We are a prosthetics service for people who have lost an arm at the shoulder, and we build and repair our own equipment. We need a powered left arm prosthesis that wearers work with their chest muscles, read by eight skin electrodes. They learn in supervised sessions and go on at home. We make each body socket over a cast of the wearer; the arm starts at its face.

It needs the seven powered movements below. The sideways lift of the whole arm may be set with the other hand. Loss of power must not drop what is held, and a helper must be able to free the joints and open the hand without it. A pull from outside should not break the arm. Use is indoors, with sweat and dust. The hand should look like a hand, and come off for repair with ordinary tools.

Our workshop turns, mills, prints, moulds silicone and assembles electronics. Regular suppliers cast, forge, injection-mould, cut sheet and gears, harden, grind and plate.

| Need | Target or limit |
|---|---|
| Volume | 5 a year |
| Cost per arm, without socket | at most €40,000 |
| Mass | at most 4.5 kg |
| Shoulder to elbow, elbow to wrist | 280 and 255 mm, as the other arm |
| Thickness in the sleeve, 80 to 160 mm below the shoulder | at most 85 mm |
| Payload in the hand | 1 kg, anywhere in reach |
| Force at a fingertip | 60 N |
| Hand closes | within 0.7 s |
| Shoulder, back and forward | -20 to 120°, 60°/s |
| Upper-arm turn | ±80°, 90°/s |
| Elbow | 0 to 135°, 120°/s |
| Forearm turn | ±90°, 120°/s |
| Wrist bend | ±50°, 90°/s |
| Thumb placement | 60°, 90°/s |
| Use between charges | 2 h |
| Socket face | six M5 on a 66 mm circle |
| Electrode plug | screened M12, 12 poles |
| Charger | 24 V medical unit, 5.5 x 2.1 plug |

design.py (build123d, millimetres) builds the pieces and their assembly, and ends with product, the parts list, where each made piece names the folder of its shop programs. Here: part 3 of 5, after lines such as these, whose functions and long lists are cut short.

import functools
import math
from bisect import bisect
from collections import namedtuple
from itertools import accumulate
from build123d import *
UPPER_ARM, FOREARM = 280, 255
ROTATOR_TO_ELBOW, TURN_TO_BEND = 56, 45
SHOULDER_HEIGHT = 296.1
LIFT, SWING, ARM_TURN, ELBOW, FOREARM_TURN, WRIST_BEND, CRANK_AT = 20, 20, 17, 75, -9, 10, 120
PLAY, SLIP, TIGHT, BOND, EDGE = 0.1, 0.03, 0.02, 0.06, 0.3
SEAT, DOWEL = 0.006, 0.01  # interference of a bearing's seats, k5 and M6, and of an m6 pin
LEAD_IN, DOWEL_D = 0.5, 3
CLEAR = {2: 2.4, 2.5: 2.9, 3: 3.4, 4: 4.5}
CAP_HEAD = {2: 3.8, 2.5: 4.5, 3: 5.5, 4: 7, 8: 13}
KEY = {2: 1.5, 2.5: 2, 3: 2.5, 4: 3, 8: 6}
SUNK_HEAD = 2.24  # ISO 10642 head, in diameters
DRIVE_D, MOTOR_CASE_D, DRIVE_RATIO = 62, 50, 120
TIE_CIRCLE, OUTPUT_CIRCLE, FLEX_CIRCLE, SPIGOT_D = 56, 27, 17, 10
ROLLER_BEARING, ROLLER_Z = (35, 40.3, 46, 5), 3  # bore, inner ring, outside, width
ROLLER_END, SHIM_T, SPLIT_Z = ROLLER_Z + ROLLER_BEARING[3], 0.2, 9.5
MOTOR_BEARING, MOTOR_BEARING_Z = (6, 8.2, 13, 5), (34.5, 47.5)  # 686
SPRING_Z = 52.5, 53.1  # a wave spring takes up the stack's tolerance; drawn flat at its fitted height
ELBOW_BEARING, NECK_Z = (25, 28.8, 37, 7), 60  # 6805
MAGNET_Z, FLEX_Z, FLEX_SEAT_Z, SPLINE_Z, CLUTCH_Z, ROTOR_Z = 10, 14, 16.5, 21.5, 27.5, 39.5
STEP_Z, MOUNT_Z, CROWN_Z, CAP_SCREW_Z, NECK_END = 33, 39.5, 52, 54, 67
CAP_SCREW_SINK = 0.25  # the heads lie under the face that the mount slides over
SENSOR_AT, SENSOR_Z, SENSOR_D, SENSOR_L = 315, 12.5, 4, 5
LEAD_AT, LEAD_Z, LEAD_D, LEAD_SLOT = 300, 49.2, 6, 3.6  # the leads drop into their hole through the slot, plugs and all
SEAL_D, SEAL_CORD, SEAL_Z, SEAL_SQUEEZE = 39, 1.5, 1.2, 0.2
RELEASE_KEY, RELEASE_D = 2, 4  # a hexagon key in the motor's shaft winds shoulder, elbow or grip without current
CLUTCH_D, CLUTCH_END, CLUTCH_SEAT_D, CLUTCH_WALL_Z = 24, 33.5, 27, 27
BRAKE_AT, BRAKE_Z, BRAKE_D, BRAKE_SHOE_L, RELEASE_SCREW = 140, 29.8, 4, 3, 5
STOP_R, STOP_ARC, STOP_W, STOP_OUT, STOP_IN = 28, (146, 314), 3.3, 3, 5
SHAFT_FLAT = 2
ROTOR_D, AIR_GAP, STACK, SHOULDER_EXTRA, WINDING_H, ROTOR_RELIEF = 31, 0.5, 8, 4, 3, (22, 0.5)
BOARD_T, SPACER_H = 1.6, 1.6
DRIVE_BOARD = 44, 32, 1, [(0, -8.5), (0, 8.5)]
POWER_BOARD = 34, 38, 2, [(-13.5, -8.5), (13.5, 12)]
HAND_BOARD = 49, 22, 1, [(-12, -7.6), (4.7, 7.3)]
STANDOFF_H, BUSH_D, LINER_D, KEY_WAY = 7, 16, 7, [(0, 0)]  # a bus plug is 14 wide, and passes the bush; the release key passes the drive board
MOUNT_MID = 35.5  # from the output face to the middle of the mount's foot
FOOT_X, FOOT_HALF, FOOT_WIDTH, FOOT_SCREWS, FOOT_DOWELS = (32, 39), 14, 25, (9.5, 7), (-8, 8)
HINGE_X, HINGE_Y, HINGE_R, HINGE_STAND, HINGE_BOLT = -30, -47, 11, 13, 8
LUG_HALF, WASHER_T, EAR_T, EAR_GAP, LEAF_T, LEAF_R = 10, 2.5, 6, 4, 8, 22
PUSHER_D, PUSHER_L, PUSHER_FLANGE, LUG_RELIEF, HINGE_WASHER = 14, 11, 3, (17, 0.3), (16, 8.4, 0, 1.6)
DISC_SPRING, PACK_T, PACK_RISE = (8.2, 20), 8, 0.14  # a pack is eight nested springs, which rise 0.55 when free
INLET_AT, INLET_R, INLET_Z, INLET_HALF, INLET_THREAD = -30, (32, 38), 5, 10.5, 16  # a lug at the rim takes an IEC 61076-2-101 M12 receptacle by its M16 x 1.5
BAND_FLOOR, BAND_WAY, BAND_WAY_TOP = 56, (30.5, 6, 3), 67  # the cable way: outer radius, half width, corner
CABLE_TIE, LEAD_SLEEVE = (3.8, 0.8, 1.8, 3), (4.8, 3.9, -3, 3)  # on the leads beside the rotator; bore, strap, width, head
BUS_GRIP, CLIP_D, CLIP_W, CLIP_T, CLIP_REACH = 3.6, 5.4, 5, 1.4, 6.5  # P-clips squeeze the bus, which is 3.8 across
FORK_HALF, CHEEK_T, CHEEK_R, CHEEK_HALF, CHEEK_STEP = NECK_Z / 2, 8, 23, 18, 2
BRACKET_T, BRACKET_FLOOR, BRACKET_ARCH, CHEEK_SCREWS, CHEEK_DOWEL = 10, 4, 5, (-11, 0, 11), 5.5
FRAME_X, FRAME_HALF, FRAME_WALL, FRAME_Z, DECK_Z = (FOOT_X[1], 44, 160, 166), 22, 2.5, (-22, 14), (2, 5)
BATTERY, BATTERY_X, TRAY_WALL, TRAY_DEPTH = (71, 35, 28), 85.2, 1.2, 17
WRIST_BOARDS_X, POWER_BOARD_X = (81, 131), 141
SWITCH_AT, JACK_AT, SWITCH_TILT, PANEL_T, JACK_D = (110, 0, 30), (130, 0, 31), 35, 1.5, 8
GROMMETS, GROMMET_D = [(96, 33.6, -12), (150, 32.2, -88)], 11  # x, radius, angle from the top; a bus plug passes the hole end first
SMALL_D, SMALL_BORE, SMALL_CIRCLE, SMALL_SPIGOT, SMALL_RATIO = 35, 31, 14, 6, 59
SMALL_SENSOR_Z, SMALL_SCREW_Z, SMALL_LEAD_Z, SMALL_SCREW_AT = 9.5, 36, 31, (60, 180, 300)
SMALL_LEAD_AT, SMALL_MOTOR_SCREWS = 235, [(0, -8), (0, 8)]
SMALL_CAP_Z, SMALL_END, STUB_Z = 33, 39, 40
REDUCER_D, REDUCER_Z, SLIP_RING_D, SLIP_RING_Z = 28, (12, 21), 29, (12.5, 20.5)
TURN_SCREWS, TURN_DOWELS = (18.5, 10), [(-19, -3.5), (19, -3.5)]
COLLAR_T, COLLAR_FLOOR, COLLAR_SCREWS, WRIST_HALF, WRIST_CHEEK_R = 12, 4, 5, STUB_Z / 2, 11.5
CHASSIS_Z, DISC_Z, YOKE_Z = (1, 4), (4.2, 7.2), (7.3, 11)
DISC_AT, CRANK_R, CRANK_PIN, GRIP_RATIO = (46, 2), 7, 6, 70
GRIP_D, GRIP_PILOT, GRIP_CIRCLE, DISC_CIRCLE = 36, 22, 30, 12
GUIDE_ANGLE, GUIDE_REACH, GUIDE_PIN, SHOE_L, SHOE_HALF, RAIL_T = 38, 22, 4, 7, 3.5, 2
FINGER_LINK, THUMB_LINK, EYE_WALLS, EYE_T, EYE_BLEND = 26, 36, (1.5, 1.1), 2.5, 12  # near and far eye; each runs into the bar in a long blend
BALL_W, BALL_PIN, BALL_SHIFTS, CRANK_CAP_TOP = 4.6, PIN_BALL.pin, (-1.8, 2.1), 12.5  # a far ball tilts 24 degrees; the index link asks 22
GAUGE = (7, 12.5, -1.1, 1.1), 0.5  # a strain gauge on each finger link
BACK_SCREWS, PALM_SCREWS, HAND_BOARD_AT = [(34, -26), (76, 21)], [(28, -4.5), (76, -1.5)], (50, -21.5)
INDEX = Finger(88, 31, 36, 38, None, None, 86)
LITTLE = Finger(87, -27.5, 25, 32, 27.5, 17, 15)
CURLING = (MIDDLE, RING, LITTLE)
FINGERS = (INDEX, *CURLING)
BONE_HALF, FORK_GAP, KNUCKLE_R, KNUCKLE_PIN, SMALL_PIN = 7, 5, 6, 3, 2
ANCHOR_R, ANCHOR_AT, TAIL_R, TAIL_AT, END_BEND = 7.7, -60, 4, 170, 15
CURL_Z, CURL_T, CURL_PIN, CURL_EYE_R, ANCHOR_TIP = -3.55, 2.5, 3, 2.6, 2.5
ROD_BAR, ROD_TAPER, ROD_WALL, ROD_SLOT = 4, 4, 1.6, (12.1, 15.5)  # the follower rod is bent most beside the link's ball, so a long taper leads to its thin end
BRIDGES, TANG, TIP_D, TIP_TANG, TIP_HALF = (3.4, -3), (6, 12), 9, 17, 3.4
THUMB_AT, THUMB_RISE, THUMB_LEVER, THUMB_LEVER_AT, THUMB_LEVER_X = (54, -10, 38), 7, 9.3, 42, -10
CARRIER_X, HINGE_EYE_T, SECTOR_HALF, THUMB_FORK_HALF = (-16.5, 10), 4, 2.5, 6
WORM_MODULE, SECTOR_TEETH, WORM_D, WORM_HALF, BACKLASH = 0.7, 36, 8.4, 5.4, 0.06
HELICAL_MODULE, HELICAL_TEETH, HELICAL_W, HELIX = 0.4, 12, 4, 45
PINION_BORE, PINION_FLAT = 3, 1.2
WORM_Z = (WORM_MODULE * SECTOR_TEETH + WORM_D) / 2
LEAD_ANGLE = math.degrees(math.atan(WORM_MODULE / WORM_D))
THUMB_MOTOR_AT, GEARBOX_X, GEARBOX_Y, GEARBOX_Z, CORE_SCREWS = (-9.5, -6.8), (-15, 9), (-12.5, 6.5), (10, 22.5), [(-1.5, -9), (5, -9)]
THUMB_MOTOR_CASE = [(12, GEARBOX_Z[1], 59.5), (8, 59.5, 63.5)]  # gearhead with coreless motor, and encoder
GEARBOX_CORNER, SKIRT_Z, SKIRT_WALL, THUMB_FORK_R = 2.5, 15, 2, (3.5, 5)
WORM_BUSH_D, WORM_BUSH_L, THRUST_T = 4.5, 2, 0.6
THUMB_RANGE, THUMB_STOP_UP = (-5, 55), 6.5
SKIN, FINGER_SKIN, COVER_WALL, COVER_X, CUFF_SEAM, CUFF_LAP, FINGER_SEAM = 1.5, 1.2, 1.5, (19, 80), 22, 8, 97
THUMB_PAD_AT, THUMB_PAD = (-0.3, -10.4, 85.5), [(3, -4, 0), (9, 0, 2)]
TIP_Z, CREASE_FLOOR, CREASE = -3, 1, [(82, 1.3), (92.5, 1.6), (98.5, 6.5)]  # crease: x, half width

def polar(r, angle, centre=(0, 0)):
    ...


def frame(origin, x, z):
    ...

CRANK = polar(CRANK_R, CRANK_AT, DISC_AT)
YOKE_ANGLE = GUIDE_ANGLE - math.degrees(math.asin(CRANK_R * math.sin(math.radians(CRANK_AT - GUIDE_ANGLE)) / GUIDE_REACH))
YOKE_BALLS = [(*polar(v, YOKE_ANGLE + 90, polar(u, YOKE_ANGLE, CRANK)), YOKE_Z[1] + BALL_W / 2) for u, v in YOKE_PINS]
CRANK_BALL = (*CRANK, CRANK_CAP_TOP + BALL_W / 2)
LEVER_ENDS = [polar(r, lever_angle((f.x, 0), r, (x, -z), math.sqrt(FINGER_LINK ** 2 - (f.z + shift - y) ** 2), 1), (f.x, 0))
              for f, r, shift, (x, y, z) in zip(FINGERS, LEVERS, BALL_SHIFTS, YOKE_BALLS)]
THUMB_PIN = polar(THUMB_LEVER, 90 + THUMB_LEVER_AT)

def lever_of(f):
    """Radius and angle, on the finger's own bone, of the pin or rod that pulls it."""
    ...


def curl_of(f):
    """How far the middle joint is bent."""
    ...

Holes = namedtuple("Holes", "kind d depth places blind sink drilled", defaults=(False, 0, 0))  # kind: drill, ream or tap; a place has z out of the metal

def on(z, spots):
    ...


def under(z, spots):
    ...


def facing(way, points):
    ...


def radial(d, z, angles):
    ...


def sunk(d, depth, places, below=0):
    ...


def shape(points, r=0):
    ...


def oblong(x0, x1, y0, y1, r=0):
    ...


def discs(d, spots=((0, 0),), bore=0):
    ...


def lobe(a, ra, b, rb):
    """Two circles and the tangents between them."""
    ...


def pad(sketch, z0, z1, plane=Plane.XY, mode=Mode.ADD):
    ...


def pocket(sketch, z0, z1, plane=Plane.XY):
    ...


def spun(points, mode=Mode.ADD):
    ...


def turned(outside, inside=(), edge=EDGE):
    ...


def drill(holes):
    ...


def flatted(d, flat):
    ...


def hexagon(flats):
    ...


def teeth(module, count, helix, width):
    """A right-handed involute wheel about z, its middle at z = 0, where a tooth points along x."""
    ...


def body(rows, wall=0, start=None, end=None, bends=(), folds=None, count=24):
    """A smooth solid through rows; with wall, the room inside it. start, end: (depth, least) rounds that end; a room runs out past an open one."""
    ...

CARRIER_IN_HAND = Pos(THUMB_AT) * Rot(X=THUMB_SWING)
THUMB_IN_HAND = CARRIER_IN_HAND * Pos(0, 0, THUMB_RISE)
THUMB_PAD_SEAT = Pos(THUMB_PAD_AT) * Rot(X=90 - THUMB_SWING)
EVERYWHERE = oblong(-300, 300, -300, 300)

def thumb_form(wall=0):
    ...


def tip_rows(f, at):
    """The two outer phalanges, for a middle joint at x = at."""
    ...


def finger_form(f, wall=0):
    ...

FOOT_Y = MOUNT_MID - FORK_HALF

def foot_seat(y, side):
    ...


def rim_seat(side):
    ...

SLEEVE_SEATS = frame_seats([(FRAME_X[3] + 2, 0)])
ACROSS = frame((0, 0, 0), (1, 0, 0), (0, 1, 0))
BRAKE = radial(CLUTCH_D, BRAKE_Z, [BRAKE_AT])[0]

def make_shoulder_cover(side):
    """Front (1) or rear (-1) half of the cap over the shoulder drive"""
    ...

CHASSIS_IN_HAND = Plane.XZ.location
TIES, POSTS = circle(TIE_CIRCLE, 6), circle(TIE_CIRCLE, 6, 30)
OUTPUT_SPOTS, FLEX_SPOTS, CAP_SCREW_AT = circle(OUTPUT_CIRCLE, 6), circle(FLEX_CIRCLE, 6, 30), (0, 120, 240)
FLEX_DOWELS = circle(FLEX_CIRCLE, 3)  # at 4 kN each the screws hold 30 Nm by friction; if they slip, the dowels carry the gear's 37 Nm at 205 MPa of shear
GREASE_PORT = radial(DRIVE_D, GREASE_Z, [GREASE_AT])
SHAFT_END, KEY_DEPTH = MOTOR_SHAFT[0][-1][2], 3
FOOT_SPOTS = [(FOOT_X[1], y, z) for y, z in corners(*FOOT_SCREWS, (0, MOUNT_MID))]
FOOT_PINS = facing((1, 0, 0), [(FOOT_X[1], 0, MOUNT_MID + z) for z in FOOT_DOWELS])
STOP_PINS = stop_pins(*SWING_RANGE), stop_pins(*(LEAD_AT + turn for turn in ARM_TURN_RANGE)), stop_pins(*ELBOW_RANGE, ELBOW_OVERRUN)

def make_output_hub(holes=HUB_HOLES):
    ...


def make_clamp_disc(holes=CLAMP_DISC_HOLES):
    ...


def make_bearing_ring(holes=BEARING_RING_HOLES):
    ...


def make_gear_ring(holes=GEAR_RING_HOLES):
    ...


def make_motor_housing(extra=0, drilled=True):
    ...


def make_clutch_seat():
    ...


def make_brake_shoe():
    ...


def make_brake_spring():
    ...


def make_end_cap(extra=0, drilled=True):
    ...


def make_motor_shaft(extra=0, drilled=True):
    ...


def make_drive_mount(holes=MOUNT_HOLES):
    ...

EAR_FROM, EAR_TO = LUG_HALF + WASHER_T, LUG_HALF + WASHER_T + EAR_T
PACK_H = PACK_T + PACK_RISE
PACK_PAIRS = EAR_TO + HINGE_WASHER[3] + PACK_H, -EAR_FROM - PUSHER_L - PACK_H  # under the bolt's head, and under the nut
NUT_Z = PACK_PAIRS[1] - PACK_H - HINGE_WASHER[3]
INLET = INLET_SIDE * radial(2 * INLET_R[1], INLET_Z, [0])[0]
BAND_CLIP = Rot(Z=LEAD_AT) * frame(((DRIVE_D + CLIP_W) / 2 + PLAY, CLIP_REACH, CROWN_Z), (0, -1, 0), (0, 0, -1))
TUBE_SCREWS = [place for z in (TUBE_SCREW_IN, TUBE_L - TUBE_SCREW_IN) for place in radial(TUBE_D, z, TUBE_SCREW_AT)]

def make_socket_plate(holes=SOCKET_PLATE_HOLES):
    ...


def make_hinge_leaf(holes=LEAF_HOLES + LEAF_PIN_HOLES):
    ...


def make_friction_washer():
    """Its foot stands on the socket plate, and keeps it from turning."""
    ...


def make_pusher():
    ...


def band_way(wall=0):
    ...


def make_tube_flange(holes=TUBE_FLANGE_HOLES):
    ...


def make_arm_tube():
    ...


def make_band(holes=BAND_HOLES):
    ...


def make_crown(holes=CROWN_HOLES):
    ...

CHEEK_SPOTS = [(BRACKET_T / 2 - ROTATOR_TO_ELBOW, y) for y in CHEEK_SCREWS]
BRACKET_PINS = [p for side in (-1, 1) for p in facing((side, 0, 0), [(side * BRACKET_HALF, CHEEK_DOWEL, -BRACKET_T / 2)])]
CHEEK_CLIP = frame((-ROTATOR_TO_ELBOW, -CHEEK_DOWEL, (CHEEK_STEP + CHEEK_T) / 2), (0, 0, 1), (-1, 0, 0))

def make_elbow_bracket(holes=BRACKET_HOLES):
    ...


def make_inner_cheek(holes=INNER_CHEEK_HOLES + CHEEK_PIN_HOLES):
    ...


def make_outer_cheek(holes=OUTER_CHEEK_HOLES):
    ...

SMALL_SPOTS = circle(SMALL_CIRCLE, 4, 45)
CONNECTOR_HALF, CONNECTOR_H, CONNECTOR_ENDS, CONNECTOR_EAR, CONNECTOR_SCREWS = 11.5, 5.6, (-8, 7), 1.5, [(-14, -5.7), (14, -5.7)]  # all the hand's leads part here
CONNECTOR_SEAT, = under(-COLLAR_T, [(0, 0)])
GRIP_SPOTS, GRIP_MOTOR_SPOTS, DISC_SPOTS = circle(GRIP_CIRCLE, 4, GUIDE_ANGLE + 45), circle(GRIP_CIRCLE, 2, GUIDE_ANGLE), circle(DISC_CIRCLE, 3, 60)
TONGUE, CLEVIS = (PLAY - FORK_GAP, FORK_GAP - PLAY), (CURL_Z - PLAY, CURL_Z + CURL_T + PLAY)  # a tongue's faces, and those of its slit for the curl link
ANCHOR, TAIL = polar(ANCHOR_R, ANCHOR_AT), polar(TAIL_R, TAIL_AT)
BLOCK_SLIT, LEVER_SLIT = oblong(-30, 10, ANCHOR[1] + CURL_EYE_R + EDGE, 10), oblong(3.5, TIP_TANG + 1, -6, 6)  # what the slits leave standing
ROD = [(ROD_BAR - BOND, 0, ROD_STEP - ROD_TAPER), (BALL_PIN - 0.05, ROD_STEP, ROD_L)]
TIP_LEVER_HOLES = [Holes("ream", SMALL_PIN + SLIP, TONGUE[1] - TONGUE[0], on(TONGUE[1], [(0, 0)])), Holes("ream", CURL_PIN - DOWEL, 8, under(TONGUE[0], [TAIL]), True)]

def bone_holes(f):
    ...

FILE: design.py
def make_finger_bone(f, drilled=True):
    """First phalanx: a fork on the knuckle block. The little finger, whose knuckle stands back, has a greased slot for the follower rod."""
    reach, angle = lever_of(f)
    slot, pin = [polar(r, angle) for r in ROD_SLOT] * (f == LITTLE), BALL_PIN if f == INDEX else ROD_BAR
    with BuildPart() as bone:
        with BuildSketch():
            add(lobe((0, 0), KNUCKLE_R, (f.bone, 0), 4.5))
            add(lobe((0, 0), KNUCKLE_R - 0.5, slot[1] if slot else polar(reach, angle), pin / 2 + ROD_WALL))
            for side in (1, -1):  # rounds the lever's root
                offset(amount=side * 1.5)
            if slot:
                add(lobe(slot[0], (pin + PLAY) / 2, slot[1], (pin + PLAY) / 2), mode=Mode.SUBTRACT)
            if f == INDEX:
                add(oblong(f.bone, 60, -9, 9), mode=Mode.SUBTRACT)
            else:
                x, y = polar(TAIL_R, TAIL_AT - curl_of(f), (f.bone, 0))
                add(lobe((x, y), CURL_PIN / 2 + PLAY, (x, y + 4), CURL_PIN), mode=Mode.SUBTRACT)  # lets the tail pin in
        extrude(amount=BONE_HALF, both=True)
        with BuildSketch():
            add(oblong(-10, f.bone - 6 if f == INDEX else 60, -20, 20))
            if f != INDEX:  # two bridges, which the curl link passes between
                add([oblong(11, 17, BRIDGES[0], 20), oblong(f.bone - 12.5, f.bone - 8.5, -20, BRIDGES[1])], mode=Mode.SUBTRACT)
        extrude(amount=FORK_GAP, both=True, mode=Mode.SUBTRACT)
        if slot:  # the outer cheek's lever is cut short, under the glove
            pocket(lobe((0, 0), KNUCKLE_R - 0.5, slot[1], KNUCKLE_R + 2) - discs(2 * ANCHOR_R + CURL_PIN) - lobe((0, 0), KNUCKLE_R, (f.bone, 0), 4.5), -BONE_HALF, -FORK_GAP)
        if f == INDEX:
            pad(oblong(f.bone, f.bone + TANG[1], -TANG[0] / 2, TANG[0] / 2), -TANG[0] / 2, TANG[0] / 2)
        drill(bone_holes(f) if drilled else ())
    return bone.part


def curl_link_holes(f):
    return [Holes("drill", CURL_PIN + PLAY, CURL_T, on(CURL_T, [(0, 0), (f.link, 0)]))]


def make_curl_link(f, drilled=True):
    with BuildPart() as link:
        with BuildSketch() as outline:
            add([discs(2 * CURL_EYE_R, [(0, 0), (f.link, 0)]), oblong(0, f.link, -CURL_T / 2, CURL_T / 2)])
            fillet(outline.vertices().filter_by_position(Axis.X, 1, f.link - 1), 2)
        extrude(amount=CURL_T)
        drill(curl_link_holes(f) if drilled else ())
    return link.part


def make_finger_core(f):
    with BuildPart() as core:
        add(body(tip_rows(f, 0), FINGER_SKIN, end=(7, 0), bends=[(f.middle, -END_BEND, 18)]))
        pocket(oblong(0, TIP_TANG + 2 * PLAY, -TIP_HALF - PLAY, TIP_HALF + PLAY), TONGUE[0] - PLAY, TONGUE[1] + PLAY)
    return core.part


def make_tip_lever(holes=TIP_LEVER_HOLES):
    """Bonded into a finger's core; the curl link pushes its tail."""
    with BuildPart() as lever:
        with BuildSketch(Plane.XY.offset(TONGUE[0])):
            add([lobe((0, 0), 3.6, TAIL, CURL_EYE_R), oblong(0, TIP_TANG, -TIP_HALF, TIP_HALF, 0.5)])
        extrude(amount=TONGUE[1] - TONGUE[0])
        pocket(EVERYWHERE - LEVER_SLIT, *CLEVIS)
        drill(holes)
    return lever.part


def make_follower_rod():
    """Spring steel, bonded into the middle finger and borne in both cheeks of the ring finger; its end carries the little finger along."""
    with BuildPart() as rod:
        turned(ROD, edge=0)
    return rod.part


TIP_SEAT = frame((INDEX.end - 4, 0, TIP_Z), (0, 1, 0), (1, 0, 0))


def make_index_core():
    tang_end = Vector(INDEX.bone + TANG[1], 0, 0)
    with BuildPart() as core:
        add(finger_form(INDEX, FINGER_SKIN))
        pad(oblong(INDEX.bone, TIP_SEAT.position.X, -20, 20), -20, 20, mode=Mode.INTERSECT)
        half = TANG[0] / 2 + PLAY
        pocket(oblong(0, tang_end.X + 1, -half, half), -half, half)
        pocket(discs(4.2), -5.5, 0, Plane(TIP_SEAT))
        pocket(discs(3), 0, 29, Plane(tang_end, z_dir=TIP_SEAT.position - tang_end))  # the sensor's lead
    return core.part


# ======== Thumb

FORK_X = THUMB_LEVER_X - 3.5, THUMB_LEVER_X + 3.5, -4.5
CARRIER_HOLES = [Holes("ream", KNUCKLE_PIN - DOWEL, CARRIER_X[1] - CARRIER_X[0], facing((-1, 0, 0), [(CARRIER_X[0], 0, 0)])),
                 Holes("ream", BALL_PIN - DOWEL, FORK_X[2] - CARRIER_X[0], facing((-1, 0, 0), [(CARRIER_X[0], *THUMB_PIN)]))]
SECTOR_FAN, SECTOR_TANG, SECTOR_PLAY = (-25, 85), 4, 0.04  # the play is that of each ground side in the carrier
FORK_BACK = THUMB_RANGE[0] - math.degrees(math.asin((THUMB_FORK_R[1] - THUMB_FORK_R[0]) / GEARBOX_Z[0]))  # the way the fork's back edge runs when it meets the stop pin
THUMB_STOP = polar(THUMB_FORK_R[0] + SMALL_PIN / 2 + DOWEL, FORK_BACK - 90, polar(THUMB_STOP_UP, FORK_BACK))
SECTOR_HOLES = [Holes("ream", KNUCKLE_PIN + SLIP, 2 * SECTOR_HALF, on(SECTOR_HALF, [(0, 0)])), Holes("ream", SMALL_PIN, 2 * SECTOR_HALF, on(SECTOR_HALF, [THUMB_STOP])),
                Holes("ream", KNUCKLE_PIN - DOWEL, 2 * SECTOR_TANG, facing((0, -1, 0), [(-THUMB_RISE, -SECTOR_TANG, 0)]))]
GEARBOX_HOLES = [Holes("drill", 2.5, GEARBOX_Z[1] - GEARBOX_Z[0], on(GEARBOX_Z[1], CORE_SCREWS)),
                 Holes("ream", KNUCKLE_PIN - DOWEL, 2 * THUMB_FORK_HALF, facing((0, 1, 0), [(0, THUMB_FORK_HALF, 0)])),
                 *(Holes("ream", WORM_BUSH_D, 3, facing((x, 0, 0), [(x, 0, WORM_Z)])) for x in GEARBOX_X)]
WORM = [(5, THUMB_MOTOR_AT[0] + HELICAL_W / 2, -WORM_HALF), (WORM_D + 2 * WORM_MODULE, -WORM_HALF, WORM_HALF), (5, WORM_HALF, 6.3)]
WORM_ROOM = WORM[0][1] - HELICAL_W - PLAY - THRUST_T, WORM[2][2] + PLAY + THRUST_T
WORM_BUSH = [(WORM_BUSH_D + SLIP, -WORM_BUSH_L, 0), (6, 0, THRUST_T)], [(3.08, -WORM_BUSH_L, THRUST_T)]  # pressing closes the bore by 0.015, and leaves 0.055 of play
WORM_BORE, WORM_LEAD, WORM_ROOT = 3, math.pi * WORM_MODULE, WORM_D - 2.5 * WORM_MODULE
WORM_TIP = WORM_LEAD / 2 - 2.5 * WORM_MODULE * math.tan(math.radians(20))  # width of the groove's floor


def make_thumb_carrier(holes=CARRIER_HOLES):
    with BuildPart() as carrier:
        pad(oblong(-5.5, 5.5, -3.5, 3), *CARRIER_X, Plane.YZ)
        pad(lobe((-2.2, 0.3), 3.2, THUMB_PIN, 3.1), CARRIER_X[0], FORK_X[2], Plane.YZ)  # lever
        pocket(shape([(-15, -9), (-2.2, -9), (-2.2, 3), (9, 3), (9, 15), (-15, 15)]), *FORK_X[:2], Plane.YZ)  # for the link's eye
        pocket(oblong(-SECTOR_TANG - 1.55, SECTOR_TANG + 1.55, -SECTOR_HALF - SECTOR_PLAY, SECTOR_HALF + SECTOR_PLAY, 1.55), -4, 15)
        drill(holes)
    return carrier.part


def make_sector(holes=SECTOR_HOLES, blank=0):
    """blank: its thickness before it is toothed and ground."""
    first, last = SECTOR_FAN
    pitch_r = WORM_MODULE * SECTOR_TEETH / 2 / math.cos(math.radians(LEAD_ANGLE))
    with BuildPart() as sector:
        if blank:
            Cylinder(pitch_r + WORM_MODULE, blank)
        else:
            add(teeth(WORM_MODULE, SECTOR_TEETH, LEAD_ANGLE, 2 * SECTOR_HALF))
        fan = [polar(11.3, first), *(polar(20, a) for a in (first, (first + last) / 2, last)), polar(11.3, last)]
        pad(shape([(-10, -SECTOR_TANG), (0, -SECTOR_TANG), (4, -8.3), (7.7, -8.3), *fan, (-3.5, SECTOR_TANG), (-10, SECTOR_TANG)]), -5, 5, mode=Mode.INTERSECT)
        drill(holes)
    return sector.part


def gearbox_outline(more=0):
    (x0, x1), (y0, y1) = GEARBOX_X, GEARBOX_Y
    return oblong(x0 - more, x1 + more, y0 - more, y1 + more, GEARBOX_CORNER + more)


def make_thumb_gearbox(holes=GEARBOX_HOLES):
    floor = WORM_Z - WORM[1][0] / 2 - 0.5
    with BuildPart() as box:
        pad(gearbox_outline(), *GEARBOX_Z)
        pad(lobe((0, 0), THUMB_FORK_R[0], (0, GEARBOX_Z[0]), THUMB_FORK_R[1]), -THUMB_FORK_HALF, THUMB_FORK_HALF, Plane.XZ)  # fork
        pocket(oblong(-20, 20, -SECTOR_HALF - PLAY, SECTOR_HALF + PLAY), -5, 13.8)
        pocket(oblong(*WORM_ROOM, -5.3, 5.3, 1.55), floor, GEARBOX_Z[1])
        pocket(discs(8.6, [THUMB_MOTOR_AT]), floor, GEARBOX_Z[1])  # centres the motor
        drill(holes)
    return box.part


def make_worm():
    flare = 1.8 * math.tan(math.radians(20))
    groove = Plane.XZ * shape([(WORM_ROOT / 2, -WORM_TIP / 2), (WORM_ROOT / 2 + 1.8, -WORM_TIP / 2 - flare), (WORM_ROOT / 2 + 1.8, WORM_TIP / 2 + flare), (WORM_ROOT / 2, WORM_TIP / 2)])
    one_turn = sweep(groove, Helix(WORM_LEAD, WORM_LEAD, WORM_D / 2), is_frenet=True)
    with BuildPart() as worm:
        turned(WORM, [(WORM_BORE, WORM[0][1], WORM[2][2])], edge=0)
        for k in range(-3, 3):
            add(Pos(0, 0, k * WORM_LEAD) * one_turn, mode=Mode.SUBTRACT)
    return worm.part


def make_worm_bush():
    with BuildPart() as bush:
        turned(*WORM_BUSH, edge=0)
    return bush.part


def make_helical_gear():
    with BuildPart() as gear:
        add(teeth(HELICAL_MODULE, HELICAL_TEETH, HELIX, HELICAL_W))
        Hole((WORM_BORE - DOWEL) / 2)
    return gear.part


def make_motor_pinion():
    with BuildPart() as gear:
        add(teeth(HELICAL_MODULE, HELICAL_TEETH, HELIX, HELICAL_W))
        pocket(flatted(PINION_BORE, PINION_FLAT), -HELICAL_W, HELICAL_W)
    return gear.part


def make_thumb_core():
    """Its skirt is bonded round the gear housing: 60 N at the tip, from any side, shear the glue with under 1 MPa."""
    (x, y), base = THUMB_MOTOR_AT, GEARBOX_Z[1]
    with BuildPart() as core:
        add(thumb_form(SKIN))
        pocket(EVERYWHERE, -60, SKIRT_Z)
        pocket(EVERYWHERE - gearbox_outline(SKIRT_WALL), SKIRT_Z, base)
        pocket(gearbox_outline(PLAY), SKIRT_Z, base)
        for d, _, end in THUMB_MOTOR_CASE:  # the motor is bonded in
            pocket(discs(d + 2 * PLAY, [(x, y)]), SKIRT_Z, end + LEAD_IN)
        pocket(oblong(x - 1.5, x + 1.5, y, 20), base, THUMB_MOTOR_CASE[-1][2] + LEAD_IN)  # its lead
        pocket(discs(1.7, CORE_SCREWS), base, base + 8)
        stem, floor, _ = THUMB_PAD[0]
        pocket(discs(stem + 2 * PLAY), floor - LEAD_IN, 0, Plane(THUMB_PAD_SEAT))
    return core.part


def make_board(length, width, corner, holes, ways=()):
    with BuildPart() as board:
        with BuildSketch() as outline:
            Rectangle(length, width)
            chamfer(outline.vertices(), corner)
            add(discs(2.7, [*holes, *ways]), mode=Mode.SUBTRACT)
        extrude(amount=BOARD_T)
    return board.part


# ======== Bought parts

def plain(outside, inside=()):
    """A bought part that is round all over."""
    with BuildPart() as part:
        turned(outside, inside, edge=0)
    return part.part


def sleeve(d, bore, z0, z1):
    return plain([(d, z0, z1)], [(bore, z0, z1)])

@functools.cache
def make_standard(name):
    """The screw or dowel of that name in STANDARD."""
    norm, size = STANDARD[name].split()
    d, length = (float(v) for v in size.lstrip("M").split("x"))
    shank = [(0, -length), (0.38 * d, -length), (d / 2, 0.12 * d - length)]
    with BuildPart() as part:
        if norm == "ISO2338":
            turned([(d + DOWEL, 0, length)], edge=0.1 * d)
        elif norm == "ISO4762":
            spun([*shank, (d / 2, 0), (CAP_HEAD[d] / 2, 0), (CAP_HEAD[d] / 2, 0.9 * d), (0.45 * CAP_HEAD[d], d), (0, d)])
            pocket(hexagon(KEY[d]), 0.45 * d, d)
        elif norm == "ISO4026":
            spun([*shank, (d / 2, 0), (0, 0)])
            pocket(hexagon(d / 2), -0.39 * d, 0)
        elif norm == "ISO10642":
            spun([*shank, (d / 2, (1 - SUNK_HEAD) * d / 2), (SUNK_HEAD * d / 2, 0), (0, 0)])
            pocket(hexagon(0.63 * d), -0.44 * d, 0)
        else:
            spun([*shank, (d / 2, 0), (0.95 * d, 0), (0.95 * d, 0.08 * d), (0.86 * d, 0.22 * d), (0.39 * d, 0.55 * d), (0, 0.55 * d)])
            pocket(hexagon(0.6 * d), 0.22 * d, d)
    return part.part


@functools.cache
def make_inner_ring(size):
    return sleeve(size[1], size[0], 0, size[3])


@functools.cache
def make_outer_ring(size):
    return sleeve(size[2], size[1] + 0.2, 0, size[3])


def make_flexspline():
    with BuildPart() as cup:
        turned([(24, FLEX_Z, 15), (44, 15, 26.5)], [(SPIGOT_D, FLEX_Z, 15.5), (43, 15.5, 26.5)], edge=0)
        pad(discs(24, bore=SPIGOT_D), 15.5, FLEX_SEAT_Z)
        pocket(discs(CLEAR[3], FLEX_SPOTS), FLEX_Z, FLEX_SEAT_Z)
        pocket(discs(DOWEL_D + PLAY, FLEX_DOWELS), FLEX_Z, FLEX_SEAT_Z)  # the spigot alone centres it
    return cup.part


def make_circular_spline():
    with BuildPart() as ring:
        turned([(50 - SLIP, SPLINE_Z, 22.5), (DRIVE_D, 22.5, 25.5), (50 - SLIP, 25.5, 26.5)], [(44.2, SPLINE_Z, 26.5)], edge=0)
        pocket(discs(CLEAR[3], TIES), SPLINE_Z, CLUTCH_Z)
    return ring.part


def make_wave_generator():
    with BuildPart() as plug:
        pad(discs(42.8), SPLINE_Z, 26.5)
        pocket(flatted(6, 2.5), SPLINE_Z, 26.5)
    return plug.part


CLUTCH_THREADS = [Holes("tap", 3, 6.5, under(SPLINE_Z, [(0, 0)]))]


def make_clutch_core():
    with BuildPart() as core:
        pad(discs(12), 26.5, 33.3)
        pad(flatted(6, 2.5), SPLINE_Z, 26.5)
        pocket(flatted(5, SHAFT_FLAT), 28.5, 33.3)
        drill(CLUTCH_THREADS)
    return core.part


def make_stator(extra=0):
    start, end = ROTOR_Z, ROTOR_Z + STACK + extra
    with BuildPart() as stator:
        turned([(42, start - WINDING_H, start), (45 - BOND, start, end), (42, end, end + WINDING_H)], [(ROTOR_D + 2 * AIR_GAP, start - WINDING_H, end + WINDING_H)])
    return stator.part


def make_rotor(extra=0):
    """Its magnets are as long as the stack; its hub stands back from the bearings."""
    start, end, (d, depth) = ROTOR_Z, ROTOR_Z + STACK + extra, ROTOR_RELIEF
    return plain([(ROTOR_D, start, end)], [(d, start, start + depth), (8, start + depth, end - depth), (d, end - depth, end)])


WRIST_OUTPUT_THREADS = [Holes("tap", 3, 6, under(7, SMALL_SPOTS))]
WRIST_STATOR_THREADS = [Holes("tap", 2, 2.5, on(SMALL_CAP_Z, SMALL_MOTOR_SCREWS))]
GRIP_CASE_THREADS = [Holes("tap", 2.5, 6, on(CHASSIS_Z[0], GRIP_SPOTS)), Holes("tap", 2, 5, under(-9, GRIP_MOTOR_SPOTS))]
GRIP_OUTPUT_THREADS = [Holes("tap", 2.5, 6, on(DISC_Z[0], DISC_SPOTS))]
STANDOFF_THREADS = [Holes("tap", 2.5, 5.5, on(STANDOFF_H, [(0, 0)]))]
GRIP_BACK = -17.5
WRIST_SHAFT, GRIP_SHAFT = (2, 0.7), (3, 1)  # diameter, flat


def make_reducer_input(shaft, z0, z1):
    with BuildPart() as hub:
        pad(discs(8), z0, z1)
        pocket(flatted(shaft[0] + SLIP, shaft[1] + SLIP), z0, z1)
    return hub.part


def make_wrist_reducer_case():
    return plain([(REDUCER_D, *REDUCER_Z)], [(24.4, REDUCER_Z[0], 14.2), (8.2, 14.2, REDUCER_Z[1])])


def make_tolerance_ring():
    return sleeve(SLIP_RING_D + DOWEL, REDUCER_D - DOWEL, *SLIP_RING_Z)


def make_wrist_reducer_output():
    with BuildPart() as flange:
        pad(discs(24), 7, 14)
        drill(WRIST_OUTPUT_THREADS)
    return flange.part


def make_wrist_stator():
    with BuildPart() as stator:
        turned([(18, 23.5, 30.5), (23, 30.5, SMALL_CAP_Z)], [(2.1, 23.5, SMALL_CAP_Z)], edge=0)
        drill(WRIST_STATOR_THREADS)
    return stator.part


def make_wrist_rotor():
    with BuildPart() as bell:
        turned([(23, 21.5, 30)], [(18.6, 23, 30)], edge=0)
        pad(discs(2), 21.5, 32)
        pad(flatted(*WRIST_SHAFT), 16, 21.5)
    return bell.part


def make_grip_reducer_case():
    with BuildPart() as case:
        turned([(GRIP_D, -9, CHASSIS_Z[0]), (GRIP_PILOT - SLIP, CHASSIS_Z[0], 3)], [(8.2, -9, -3.2), (18.2, -3.2, 3)], edge=0)
        drill(GRIP_CASE_THREADS)
    return case.part


def make_grip_reducer_output():
    with BuildPart() as flange:
        turned([(18, -3, DISC_Z[0]), (4 - SLIP, DISC_Z[0], 7)], edge=0)
        drill(GRIP_OUTPUT_THREADS)
    return flange.part


def make_grip_stator():
    with BuildPart() as case:
        turned([(GRIP_D, GRIP_BACK, -9)], [(25, -14, -9)], edge=0)
        pocket(discs(RELEASE_D + PLAY), GRIP_BACK, -9)
        drill([sunk(2, 8.5, under(GRIP_BACK, GRIP_MOTOR_SPOTS))])
    return case.part


def make_grip_rotor():
    """Its rear shaft takes the release key, which winds the hand open without current."""
    with BuildPart() as rotor:
        turned([(RELEASE_D, GRIP_BACK, -13.8), (24.6, -13.8, -9.5)], edge=0)
        pad(flatted(*GRIP_SHAFT), -9.5, -4)
        pocket(hexagon(RELEASE_KEY + BOND), GRIP_BACK, GRIP_BACK + KEY_DEPTH)
    return rotor.part


def make_thumb_motor():
    with BuildPart() as case:
        turned([(8.6 - SLIP, GEARBOX_Z[1] - 1.5, GEARBOX_Z[1]), *THUMB_MOTOR_CASE], edge=0)
        pocket(discs(3 + PLAY), 20, 28.1)
    return case.part


def make_thumb_motor_shaft():
    with BuildPart() as shaft:
        pad(flatted(PINION_BORE - BOND, PINION_FLAT - SLIP), WORM_Z - HELICAL_W / 2, WORM_Z + HELICAL_W / 2)
        pad(discs(PINION_BORE), WORM_Z + HELICAL_W / 2, 28)
    return shaft.part


def make_ball(size):
    with BuildPart() as ball:
        Sphere(size.d / 2)
        Cylinder(size.neck / 2, BALL_W)
        pad(discs(size.d + 1, bore=size.pin - DOWEL), -BALL_W / 2, BALL_W / 2, mode=Mode.INTERSECT)
    return ball.part


def make_ball_race(size):
    with BuildPart() as race:
        Cylinder(size.race / 2, EYE_T)
        Sphere((size.d + BOND) / 2, mode=Mode.SUBTRACT)
    return race.part


def make_link_gauge():
    with BuildPart() as gauge:
        pad(oblong(*GAUGE[0]), EYE_T / 2, EYE_T / 2 + GAUGE[1])
    return gauge.part


def make_wrist_receptacle():
    with BuildPart() as shell:
        pad(oblong(-CONNECTOR_HALF, CONNECTOR_HALF, CONNECTOR_ENDS[0], 1), 0, CONNECTOR_H)
        pad(lobe(CONNECTOR_SCREWS[0], 2.2, CONNECTOR_SCREWS[1], 2.2), 0, CONNECTOR_EAR)
        pocket(discs(CLEAR[2], CONNECTOR_SCREWS), 0, CONNECTOR_EAR)
        pocket(oblong(1 - CONNECTOR_HALF, CONNECTOR_HALF - 1, -4, 1), 0.8, CONNECTOR_H - 0.8)
        pocket(oblong(-2.2, 2.2, -3.2, -0.9), CONNECTOR_H / 2, CONNECTOR_H)  # for the plug's catch
    return shell.part


def make_wrist_plug():
    top = CONNECTOR_H - 0.8 - PLAY
    with BuildPart() as shell:
        pad(oblong(-CONNECTOR_HALF, CONNECTOR_HALF, 1, CONNECTOR_ENDS[1]), PLAY, CONNECTOR_H)
        pad(oblong(1 + PLAY - CONNECTOR_HALF, CONNECTOR_HALF - 1 - PLAY, -3.8, 1), 0.8 + PLAY, top)
        pad(shape([(-3, top), (-1, top), (-1, top + 0.5)]), -2, 2, Plane.YZ)  # catch
    return shell.part


def make_cable_clip():
    with BuildPart() as clip:
        pad(oblong(-CLIP_W / 2, CLIP_REACH, -CLIP_W / 2, CLIP_W / 2), 0, CLIP_T)
        pad(discs(CLIP_D, [(CLIP_REACH, CLIP_D / 2)]), -CLIP_W / 2, CLIP_W / 2, Plane.XZ)
        pocket(discs(BUS_GRIP, [(CLIP_REACH, CLIP_D / 2)]), -CLIP_W / 2, CLIP_W / 2, Plane.XZ)
        pocket(discs(2.7), 0, CLIP_T)
    return clip.part


def make_tip_sensor():
    with BuildPart() as sensor:
        turned([(4, -5, 0), (TIP_D, 0, 6.5)], edge=0)
        fillet(sensor.edges().sort_by(Axis.Z)[-1], 3)
    return sensor.part


def make_thumb_pad():
    with BuildPart() as bumper:
        turned(THUMB_PAD, edge=0)
        fillet(bumper.edges().sort_by(Axis.Z)[-1], 1.5)
    return bumper.part


def make_cable_tie():
    bore, strap, width, head = CABLE_TIE
    with BuildPart() as tie:
        pad(discs(bore + 2 * strap, bore=bore), -width / 2, width / 2)
        pad(oblong((bore + strap) / 2, bore / 2 + head, -head / 2, head / 2, EDGE), -head / 2, head / 2)
    return tie.part


def make_standoff():
    with BuildPart() as post:
        pad(hexagon(4.5), 0, STANDOFF_H)
        pad(discs(2.5), -6, 0)
        drill(STANDOFF_THREADS)
    return post.part


def make_lock_nut():
    with BuildPart() as nut:
        pad(hexagon(13), 0, 6.8)
        pad(discs(12), 6.8, 9.2)
        pocket(discs(HINGE_BOLT), 0, 10)
    return nut.part


def make_grommet(d=GROMMET_D, bore=5):
    return plain([(d + 1.6, -3.6, -2.6), (d + 0.2, -2.6, 0.3), (d + 2.5, 0.3, 1.8)], [(bore, -3.6, 1.8)])


def make_liner(d, wall, z0, z1):
    """A slit tube, which is sprung over its leads once they are laid, and pushed home."""
    with BuildPart() as liner:
        pad(discs(d - BOND, bore=d - 2 * wall), z0, z1)
        pocket(oblong(-d, 0, -PLAY, PLAY), z0, z1)
    return liner.part


def make_edge_liner():
    with BuildPart() as strip:
        pad(band_way(SLIP) - band_way(0.4) - discs(MOTOR_CASE_D + 1), CROWN_Z, BAND_FLOOR + 1)
    return strip.part


def make_seal():
    with BuildPart() as ring:
        Torus((SEAL_D + SEAL_CORD) / 2, SEAL_CORD / 2)
    return ring.part


def make_spring_pack():
    inner, outer = (d / 2 for d in DISC_SPRING)
    with BuildPart() as pack:
        spun([(inner, PACK_RISE), (outer, 0), (outer, PACK_T), (inner, PACK_T + PACK_RISE)])
    return pack.part


def make_electrode_socket():
    with BuildPart() as socket:
        turned([(INLET_THREAD, -8, 0), (15, 0, 13)], edge=0)
        pad(hexagon(18), 0, 4)
        pocket(discs(12, bore=8), 4, 13)  # the plug's M12 x 1 screws in here
    return socket.part


def make_jack():
    return plain([(6.5, -13, -8), (JACK_D, -8, 0), (10, 0, 2)], [(5.6, -7, 2)])


def make_jack_nut():
    with BuildPart() as nut:
        pad(hexagon(10), 0, 2)
        pocket(discs(JACK_D), 0, 2)
    return nut.part


def make_battery():
    with BuildPart() as pack:
        Box(*BATTERY)
        fillet(pack.edges(), 2)
    return pack.part


def make_switch():
    with BuildPart() as switch:
        pad(oblong(-6.75, 6.75, -4.35, 4.35), -10, 0)
        pad(oblong(-7.5, 7.5, -5, 5), 0, 1.5)
        pad(shape([(-5.5, 1.5), (5.5, 1.5), (5.5, 4), (0, 2.4), (-5.5, 2)]), -3.5, 3.5, Plane.XZ)
        pad(shape([(-7.2, -1.55), (-6.7, -5), (6.7, -5), (7.2, -1.55)]), -2, 2, Plane.XZ)  # catches
    return switch.part


# ======== Where the links stand

HANGING = frame((0, 0, SHOULDER_HEIGHT), (0, 0, -1), (0, -1, 0))
LIFTED = HANGING * Rot(Z=LIFT)
LEAF = LIFTED * Pos(HINGE_X, HINGE_Y)
HINGE = LEAF * Rot(Z=-LIFT)
SOCKET = HINGE * Pos(0, -HINGE_STAND) * Rot(X=-90)
UPPER = LIFTED * Rot(Y=-SWING)
FORK = UPPER * Pos(UPPER_ARM, 0) * Rot(X=ARM_TURN)
FORE = FORK * Rot(Y=-ELBOW)
WRIST = FORE * Pos(FOREARM, 0) * Rot(X=FOREARM_TURN)
HAND = WRIST * Rot(Z=WRIST_BEND)
PALM = HAND * CHASSIS_IN_HAND
CARRIER, THUMB = HAND * CARRIER_IN_HAND, HAND * THUMB_IN_HAND
KNUCKLES = [HAND * Pos(f.x, 0, f.z) for f in FINGERS]
BONES = [k * Rot(Z=-f.flexed) for k, f in zip(KNUCKLES, FINGERS)]
TIPS = [b * Pos(f.bone, 0) * Rot(Z=-curl_of(f)) for b, f in zip(BONES[1:], CURLING)]

BACKWARD = frame((0, 0, 0), (0, 1, 0), (-1, 0, 0))
SHOULDER, ROTATOR, ELBOW_DRIVE = CASES = (UPPER * Pos(0, -MOUNT_MID) * ACROSS, UPPER * Pos(UPPER_ARM - ROTATOR_TO_ELBOW, 0) * BACKWARD * Rot(Z=-LEAD_AT),
                                          FORE * Pos(0, -FORK_HALF) * ACROSS)
OUTPUTS = LIFTED * Pos(0, -MOUNT_MID) * ACROSS, FORK * Pos(-ROTATOR_TO_ELBOW, 0) * BACKWARD, FORK * Pos(0, -FORK_HALF) * ACROSS
FLANGE = UPPER * frame((FOOT_X[1], 0, 0), (0, 1, 0), (1, 0, 0))
TURN_DRIVE, BEND_DRIVE = SMALL_CASES = FORE * Pos(FOREARM - TURN_TO_BEND, 0) * BACKWARD, HAND * Pos(0, 0, -WRIST_HALF)
SMALL_OUTPUTS = WRIST * Pos(-TURN_TO_BEND, 0) * BACKWARD, WRIST * Pos(0, 0, -WRIST_HALF)
GRIP = PALM * Pos(DISC_AT)
DISC, YOKE = GRIP * Rot(Z=CRANK_AT), PALM * Pos(CRANK) * Rot(Z=YOKE_ANGLE)
SHOE = YOKE * Pos(GUIDE_REACH, 0) * Rot(Z=GUIDE_ANGLE - YOKE_ANGLE)
SECTOR = THUMB * frame((0, 0, 0), (0, 0, 1), (0, 1, 0))
WORM_AXIS, THUMB_MOTOR = THUMB * frame((0, 0, WORM_Z), (0, 0, -1), (1, 0, 0)), THUMB * Pos(THUMB_MOTOR_AT)
THUMB_HINGE, PINION = CARRIER * Rot(Y=90), THUMB_MOTOR * Rot(Z=180 / HELICAL_TEETH)


def up(z):
    return Pos(0, 0, z)


def each(frames, places):
    return [f * p for f in frames for p in places]


def link_frame(a, b):
    way, axis = (b.position - a.position).normalized(), Plane(a).z_dir
    return frame(a.position, way, axis - way * axis.dot(way))


def tangent(a, b, c):
    """The way that a lead from a to c runs at b."""
    return ((b - a) / (b - a).length ** 2 + (c - b) / (c - b).length ** 2).normalized()


def on_lead(stops):
    points = [stop.position for stop in stops]
    return [Plane(b, z_dir=tangent(a, b, c)).location for a, b, c in zip(points, points[1:], points[2:])]


CLIPS = [ROTATOR * BAND_CLIP, OUTPUTS[2] * up(NECK_Z) * CHEEK_CLIP]
# Sleeve and ties sit near the clips, and leave free the bights that flex.
ELBOW_LOOP = [FORK * Pos(p) for p in ((-39.5, 50.5, 15), (-41, 61, 28.5), (-41.5, 61.5, 41.5), (-47, 54.5, 43), (-51, 50.5, 29), (-56.5, 44, 17))]
TURN_LOOP = [*(FORK * Pos(p) for p in ((-59.5, 41.5, -4), (-64, 38, -28), (-76, 33.5, -46), (-91, 34, -43))), UPPER * Pos(183.5, 46.5, -13), UPPER * Pos(176.5, 43, -2.5)]
TURN_MOUTHS = [clip * Pos(CLIP_REACH, side * CLIP_W / 2, CLIP_D / 2) for clip, side in zip(CLIPS, (-1, 1))]
TIE_PLACES = on_lead([TURN_MOUTHS[1], *TURN_LOOP[:2]]) + on_lead([*TURN_LOOP[3:], TURN_MOUTHS[0]])
CONNECTOR = SMALL_OUTPUTS[0] * CONNECTOR_SEAT
BRAKES = each(CASES, [BRAKE])
MOTOR_BACKS = [SHOULDER * up(SHOULDER_EXTRA), ROTATOR, ELBOW_DRIVE]  # for what lies behind the stack
MOTOR_BEARINGS = [end * up(z) for ends in zip(CASES, MOTOR_BACKS) for end, z in zip(ends, MOTOR_BEARING_Z)]
NEAR_BALLS = [PALM * Pos(p) for p in (*YOKE_BALLS, CRANK_BALL)]
FAR_BALLS = [*(HAND * Pos(*end, f.z + shift) for end, f, shift in zip(LEVER_ENDS, FINGERS, BALL_SHIFTS)), CARRIER * Pos(THUMB_LEVER_X, *THUMB_PIN) * Rot(Y=90)]
LINKS = [link_frame(a, b) for a, b in zip(NEAR_BALLS, FAR_BALLS)]
FAR_EYES = [link * Pos(length, 0) * Rot(X=90) for link, length in zip(LINKS, (FINGER_LINK, FINGER_LINK, THUMB_LINK))]
CURL_LINKS = [link_frame(k * Pos(*ANCHOR, CURL_Z), t * Pos(*TAIL, CURL_Z)) for k, t in zip(KNUCKLES[1:], TIPS)]

DRIVE_BOARDS = [*each(CASES, [up(NECK_END + SPACER_H)]), *(FORE * Pos(x, 0, DECK_Z[1] + SPACER_H) for x in WRIST_BOARDS_X)]
POWER = FORE * Pos(POWER_BOARD_X, 0, DECK_Z[0] - SPACER_H) * Rot(X=180)
HAND_PCB = PALM * Pos(*HAND_BOARD_AT, CHASSIS_Z[1] + SPACER_H)
BRAIN = FLANGE * up(5 + STANDOFF_H)
BOARD_SEATS = [*each(DRIVE_BOARDS, on(0, DRIVE_BOARD[3])), *each([POWER], on(0, POWER_BOARD[3])), *each([HAND_PCB], on(0, HAND_BOARD[3]))]
SHELL_SEATS = [*each([UPPER], foot_seat(0, 1) + foot_seat(0, -1)), *each([FORE], foot_seat(FOOT_Y, 1) + foot_seat(FOOT_Y, -1) + SLEEVE_SEATS), *each([UPPER], rim_seat(1) + rim_seat(-1))]
WORM_SEATS = each([WORM_AXIS], on(WORM_ROOM[0], [(0, 0)]) + under(WORM_ROOM[1], [(0, 0)]))
DOWEL_SEATS = [*each([SHOULDER, ELBOW_DRIVE], FOOT_PINS), *each([OUTPUTS[1]], BRACKET_PINS), *each([TURN_DRIVE], on(44, TURN_DOWELS))]
LEAD_WAYS = [*each(MOTOR_BACKS, radial(MOTOR_CASE_D, LEAD_Z, [LEAD_AT])), *each(SMALL_CASES, radial(SMALL_D, SMALL_LEAD_Z, [SMALL_LEAD_AT]))]
CAP_POST = 4  # this seat, on the elbow's board, carries the standoff for the elbow cap

STANDARD = {  # screws in metal are set with threadlocker, the release screws with a nylon patch; the pins are hardened, ISO 8734
    "Flexspline screw": "ISO4762 M3x16", "Tie bolt": "ISO4762 M3x35", "End cap screw": "ISO10642 M2x6", "Output screw": "ISO4762 M4x10",
    "Generator screw": "ISO7380 M3x6", "Tube screw": "ISO7380 M4x8", "Foot screw": "ISO4762 M4x12", "Band screw": "ISO4762 M3x10", "Cheek screw": "ISO7380 M4x14", "Hinge bolt": "ISO4762 M8x90",
    "Wrist housing screw": "ISO10642 M2x5", "Wrist motor screw": "ISO10642 M2x8", "Wrist output screw": "ISO10642 M3x16",
    "Turn housing screw": "ISO4762 M3x10", "Wrist cheek screw": "ISO10642 M3x10", "Chassis screw": "ISO10642 M3x8",
    "Grip reducer screw": "ISO10642 M2.5x8", "Grip motor screw": "ISO10642 M2x12", "Disc screw": "ISO10642 M2.5x8", "Block screw": "ISO10642 M2.5x8",
    "Yoke screw": "ISO7380 M3x5", "Crank screw": "ISO7380 M3x5", "Thumb screw": "TAPPING 2.2x19", "Board screw": "ISO7380 M2.5x6",
    "Controller screw": "ISO7380 M2.5x6", "Shell screw": "ISO4762 M2x6", "Cover screw": "ISO4762 M2x4", "Hand cover screw": "ISO4762 M2x4", "Elbow cap screw": "ISO4762 M2.5x6",
    "Release screw": "ISO4026 M5x5", "Grease screw": "ISO7380 M2.5x6", "Clip screw": "ISO7380 M2.5x6", "Connector screw": "ISO4762 M2x6",
    "Knuckle pin": "ISO2338 3x14", "Joint pin": "ISO2338 2x14", "Lever pin": "ISO2338 3x14", "Tail pin": "ISO2338 3x8", "Stop pin": "ISO2338 3x8",
    "Guide pin": "ISO2338 4x6", "Carrier pin": "ISO2338 3x35", "Carrier lever pin": "ISO2338 3x12", "Thumb pin": "ISO2338 3x12", "Worm shaft": "ISO2338 3x24",
    "Flexspline dowel": "ISO2338 3x14", "Dowel": "ISO2338 3x8", "Thumb stop pin": "ISO2338 2x8",
}


def standard(name, places):
    return [place * make_standard(name) for place in places]


def several(piece, places):
    return [place * piece for place in places]


if __name__ == "__main__":
    assembly = Compound(children=[
        SOCKET * make_socket_plate(),  # Socket plate-1
        SOCKET * INLET * make_electrode_socket(),  # Electrode socket-1
        *several(make_friction_washer(), each([HINGE], [up(-EAR_FROM), up(LUG_HALF)])),  # Friction washer
        *standard("Hinge bolt", [HINGE * up(PACK_PAIRS[0] + PACK_H)]),  # Hinge bolt
        HINGE * up(-EAR_FROM - PUSHER_L) * make_pusher(),  # Pusher sleeve-1
        *several(make_spring_pack(), each([HINGE * up(z) for z in PACK_PAIRS], [Location(), Rot(X=180)])),  # Disc spring pack
        *several(sleeve(*HINGE_WASHER), each([HINGE], [up(EAR_TO), up(NUT_Z)])),  # Hinge washer
        HINGE * up(NUT_Z) * Rot(X=180) * make_lock_nut(),  # Hinge nut-1
        LEAF * make_hinge_leaf(),  # Hinge leaf-1

        *several(make_output_hub(), OUTPUTS),  # Output hub
        *several(make_clamp_disc(), OUTPUTS),  # Clamp disc
        *several(sleeve(41.5, 37, MAGNET_Z, FLEX_Z), OUTPUTS),  # Magnet ring
        *several(make_flexspline(), OUTPUTS),  # Flexspline
        *standard("Flexspline screw", each(OUTPUTS, on(FLEX_SEAT_Z, FLEX_SPOTS))),  # Flexspline screw
        *standard("Flexspline dowel", each(OUTPUTS, under(FLEX_SEAT_Z, FLEX_DOWELS))),  # Flexspline dowel
        *standard("Output screw", each(OUTPUTS, under(-BRACKET_FLOOR, OUTPUT_SPOTS))),  # Output screw
        *several(make_inner_ring(ROLLER_BEARING), each(OUTPUTS, [up(ROLLER_Z)])),  # Output bearing inner
        *several(make_outer_ring(ROLLER_BEARING), each(CASES, [up(ROLLER_Z)])),  # Output bearing outer
        *several(sleeve(38.9, 35.1, ROLLER_Z - SHIM_T, ROLLER_Z), OUTPUTS),  # Inner shim
        *several(sleeve(45.9, 42, ROLLER_END, ROLLER_END + SHIM_T), CASES),  # Outer shim
        *several(make_bearing_ring(), CASES),  # Bearing ring
        *standard("Grease screw", each(CASES, GREASE_PORT)),  # Grease screw
        *standard("Stop pin", [output * pin * up(-STOP_IN) for output, pins in zip(OUTPUTS, STOP_PINS) for pin in pins]),  # Stop pin
        *several(make_seal(), each(CASES, [up(SEAL_Z + SEAL_CORD / 2)])),  # Output seal
        *several(make_gear_ring(), CASES),  # Gear ring
        *several(make_circular_spline(), CASES),  # Circular spline
        *several(make_wave_generator(), CASES),  # Wave generator
        *several(make_clutch_seat(), CASES),  # Clutch seat
        *several(make_brake_shoe(), BRAKES),  # Brake shoe
        *several(make_brake_spring(), each(BRAKES, [up(BRAKE_SHOE_L)])),  # Brake spring
        *standard("Release screw", each(CASES, radial(DRIVE_D, BRAKE_Z, [BRAKE_AT]))),  # Release screw
        *several(sleeve(CLUTCH_D - SLIP, 12.2, CLUTCH_Z, CLUTCH_END), CASES),  # Clutch case
        *several(make_clutch_core(), CASES),  # Clutch core
        *several(sleeve(7, 3.2, 0, 0.5), each(CASES, [up(SPLINE_Z - 0.5)])),  # Generator washer
        *standard("Generator screw", each(CASES, under(SPLINE_Z - 0.5, [(0, 0)]))),  # Generator screw
        SHOULDER * make_motor_housing(SHOULDER_EXTRA),  # Shoulder motor housing-1
        SHOULDER * make_stator(SHOULDER_EXTRA),  # Shoulder stator-1
        SHOULDER * make_rotor(SHOULDER_EXTRA),  # Shoulder rotor-1
        SHOULDER * make_motor_shaft(SHOULDER_EXTRA),  # Shoulder motor shaft-1
        SHOULDER * make_end_cap(SHOULDER_EXTRA),  # Shoulder end cap-1
        *several(make_motor_housing(), CASES[1:]),  # Motor housing
        *several(make_stator(), CASES[1:]),  # Stator
        *several(make_rotor(), CASES[1:]),  # Rotor
        *several(make_motor_shaft(), CASES[1:]),  # Motor shaft
        *several(make_end_cap(), CASES[1:]),  # End cap
        *several(make_inner_ring(MOTOR_BEARING), MOTOR_BEARINGS),  # Motor bearing inner
        *several(make_outer_ring(MOTOR_BEARING), MOTOR_BEARINGS),  # Motor bearing outer
        *several(sleeve(12.8, 10.5, *SPRING_Z), MOTOR_BACKS),  # Wave spring
        *standard("End cap screw", each(MOTOR_BACKS, radial(MOTOR_CASE_D - 2 * CAP_SCREW_SINK, CAP_SCREW_Z, CAP_SCREW_AT))),  # End cap screw
        *standard("Tie bolt", each(CASES, on(MOUNT_Z, TIES))),  # Tie bolt
        *several(plain([(SENSOR_D, 0, SENSOR_L)]), each(CASES, radial(43, SENSOR_Z, [SENSOR_AT])) + each(SMALL_CASES, radial(27.6, SMALL_SENSOR_Z, [SMALL_LEAD_AT]))),  # Angle sensor
        *several(make_drive_mount(), [SHOULDER, ELBOW_DRIVE]),  # Drive mount
        *standard("Foot screw", each([SHOULDER, ELBOW_DRIVE], each(facing((1, 0, 0), FOOT_SPOTS), [up(5)]))),  # Foot screw
        *standard("Dowel", each(DOWEL_SEATS, [up(-4)])),  # Dowel

        UPPER * make_shoulder_cover(1),  # Front shoulder cover-1
        UPPER * make_shoulder_cover(-1),  # Rear shoulder cover-1
        FLANGE * make_tube_flange(),  # Tube flange-1
        FLANGE * up(5) * make_arm_tube(),  # Arm tube-1
        *standard("Tube screw", each([FLANGE * up(5)], TUBE_SCREWS)),  # Tube screw
        ROTATOR * make_band(),  # Band-1
        ROTATOR * make_crown(),  # Crown-1
        *standard("Band screw", each([ROTATOR], on(BAND_FLOOR, POSTS))),  # Band screw
        ROTATOR * make_edge_liner(),  # Edge liner-1
        *several(make_cable_clip(), CLIPS),  # Cable clip
        *standard("Clip screw", each(CLIPS, [up(CLIP_T)])),  # Clip screw
        *several(make_cable_tie(), TIE_PLACES),  # Cable tie
        *several(sleeve(*LEAD_SLEEVE), on_lead(ELBOW_LOOP[3:])),  # Lead sleeve

        OUTPUTS[1] * make_elbow_bracket(),  # Elbow bracket-1
        OUTPUTS[2] * make_inner_cheek(),  # Inner cheek-1
        OUTPUTS[2] * up(NECK_Z) * make_outer_cheek(),  # Outer cheek-1
        *standard("Cheek screw", each([OUTPUTS[2]], under(-CHEEK_T, CHEEK_SPOTS) + on(NECK_Z + CHEEK_T, CHEEK_SPOTS))),  # Cheek screw

        ELBOW_DRIVE * up(NECK_Z) * make_inner_ring(ELBOW_BEARING),  # Elbow bearing inner-1
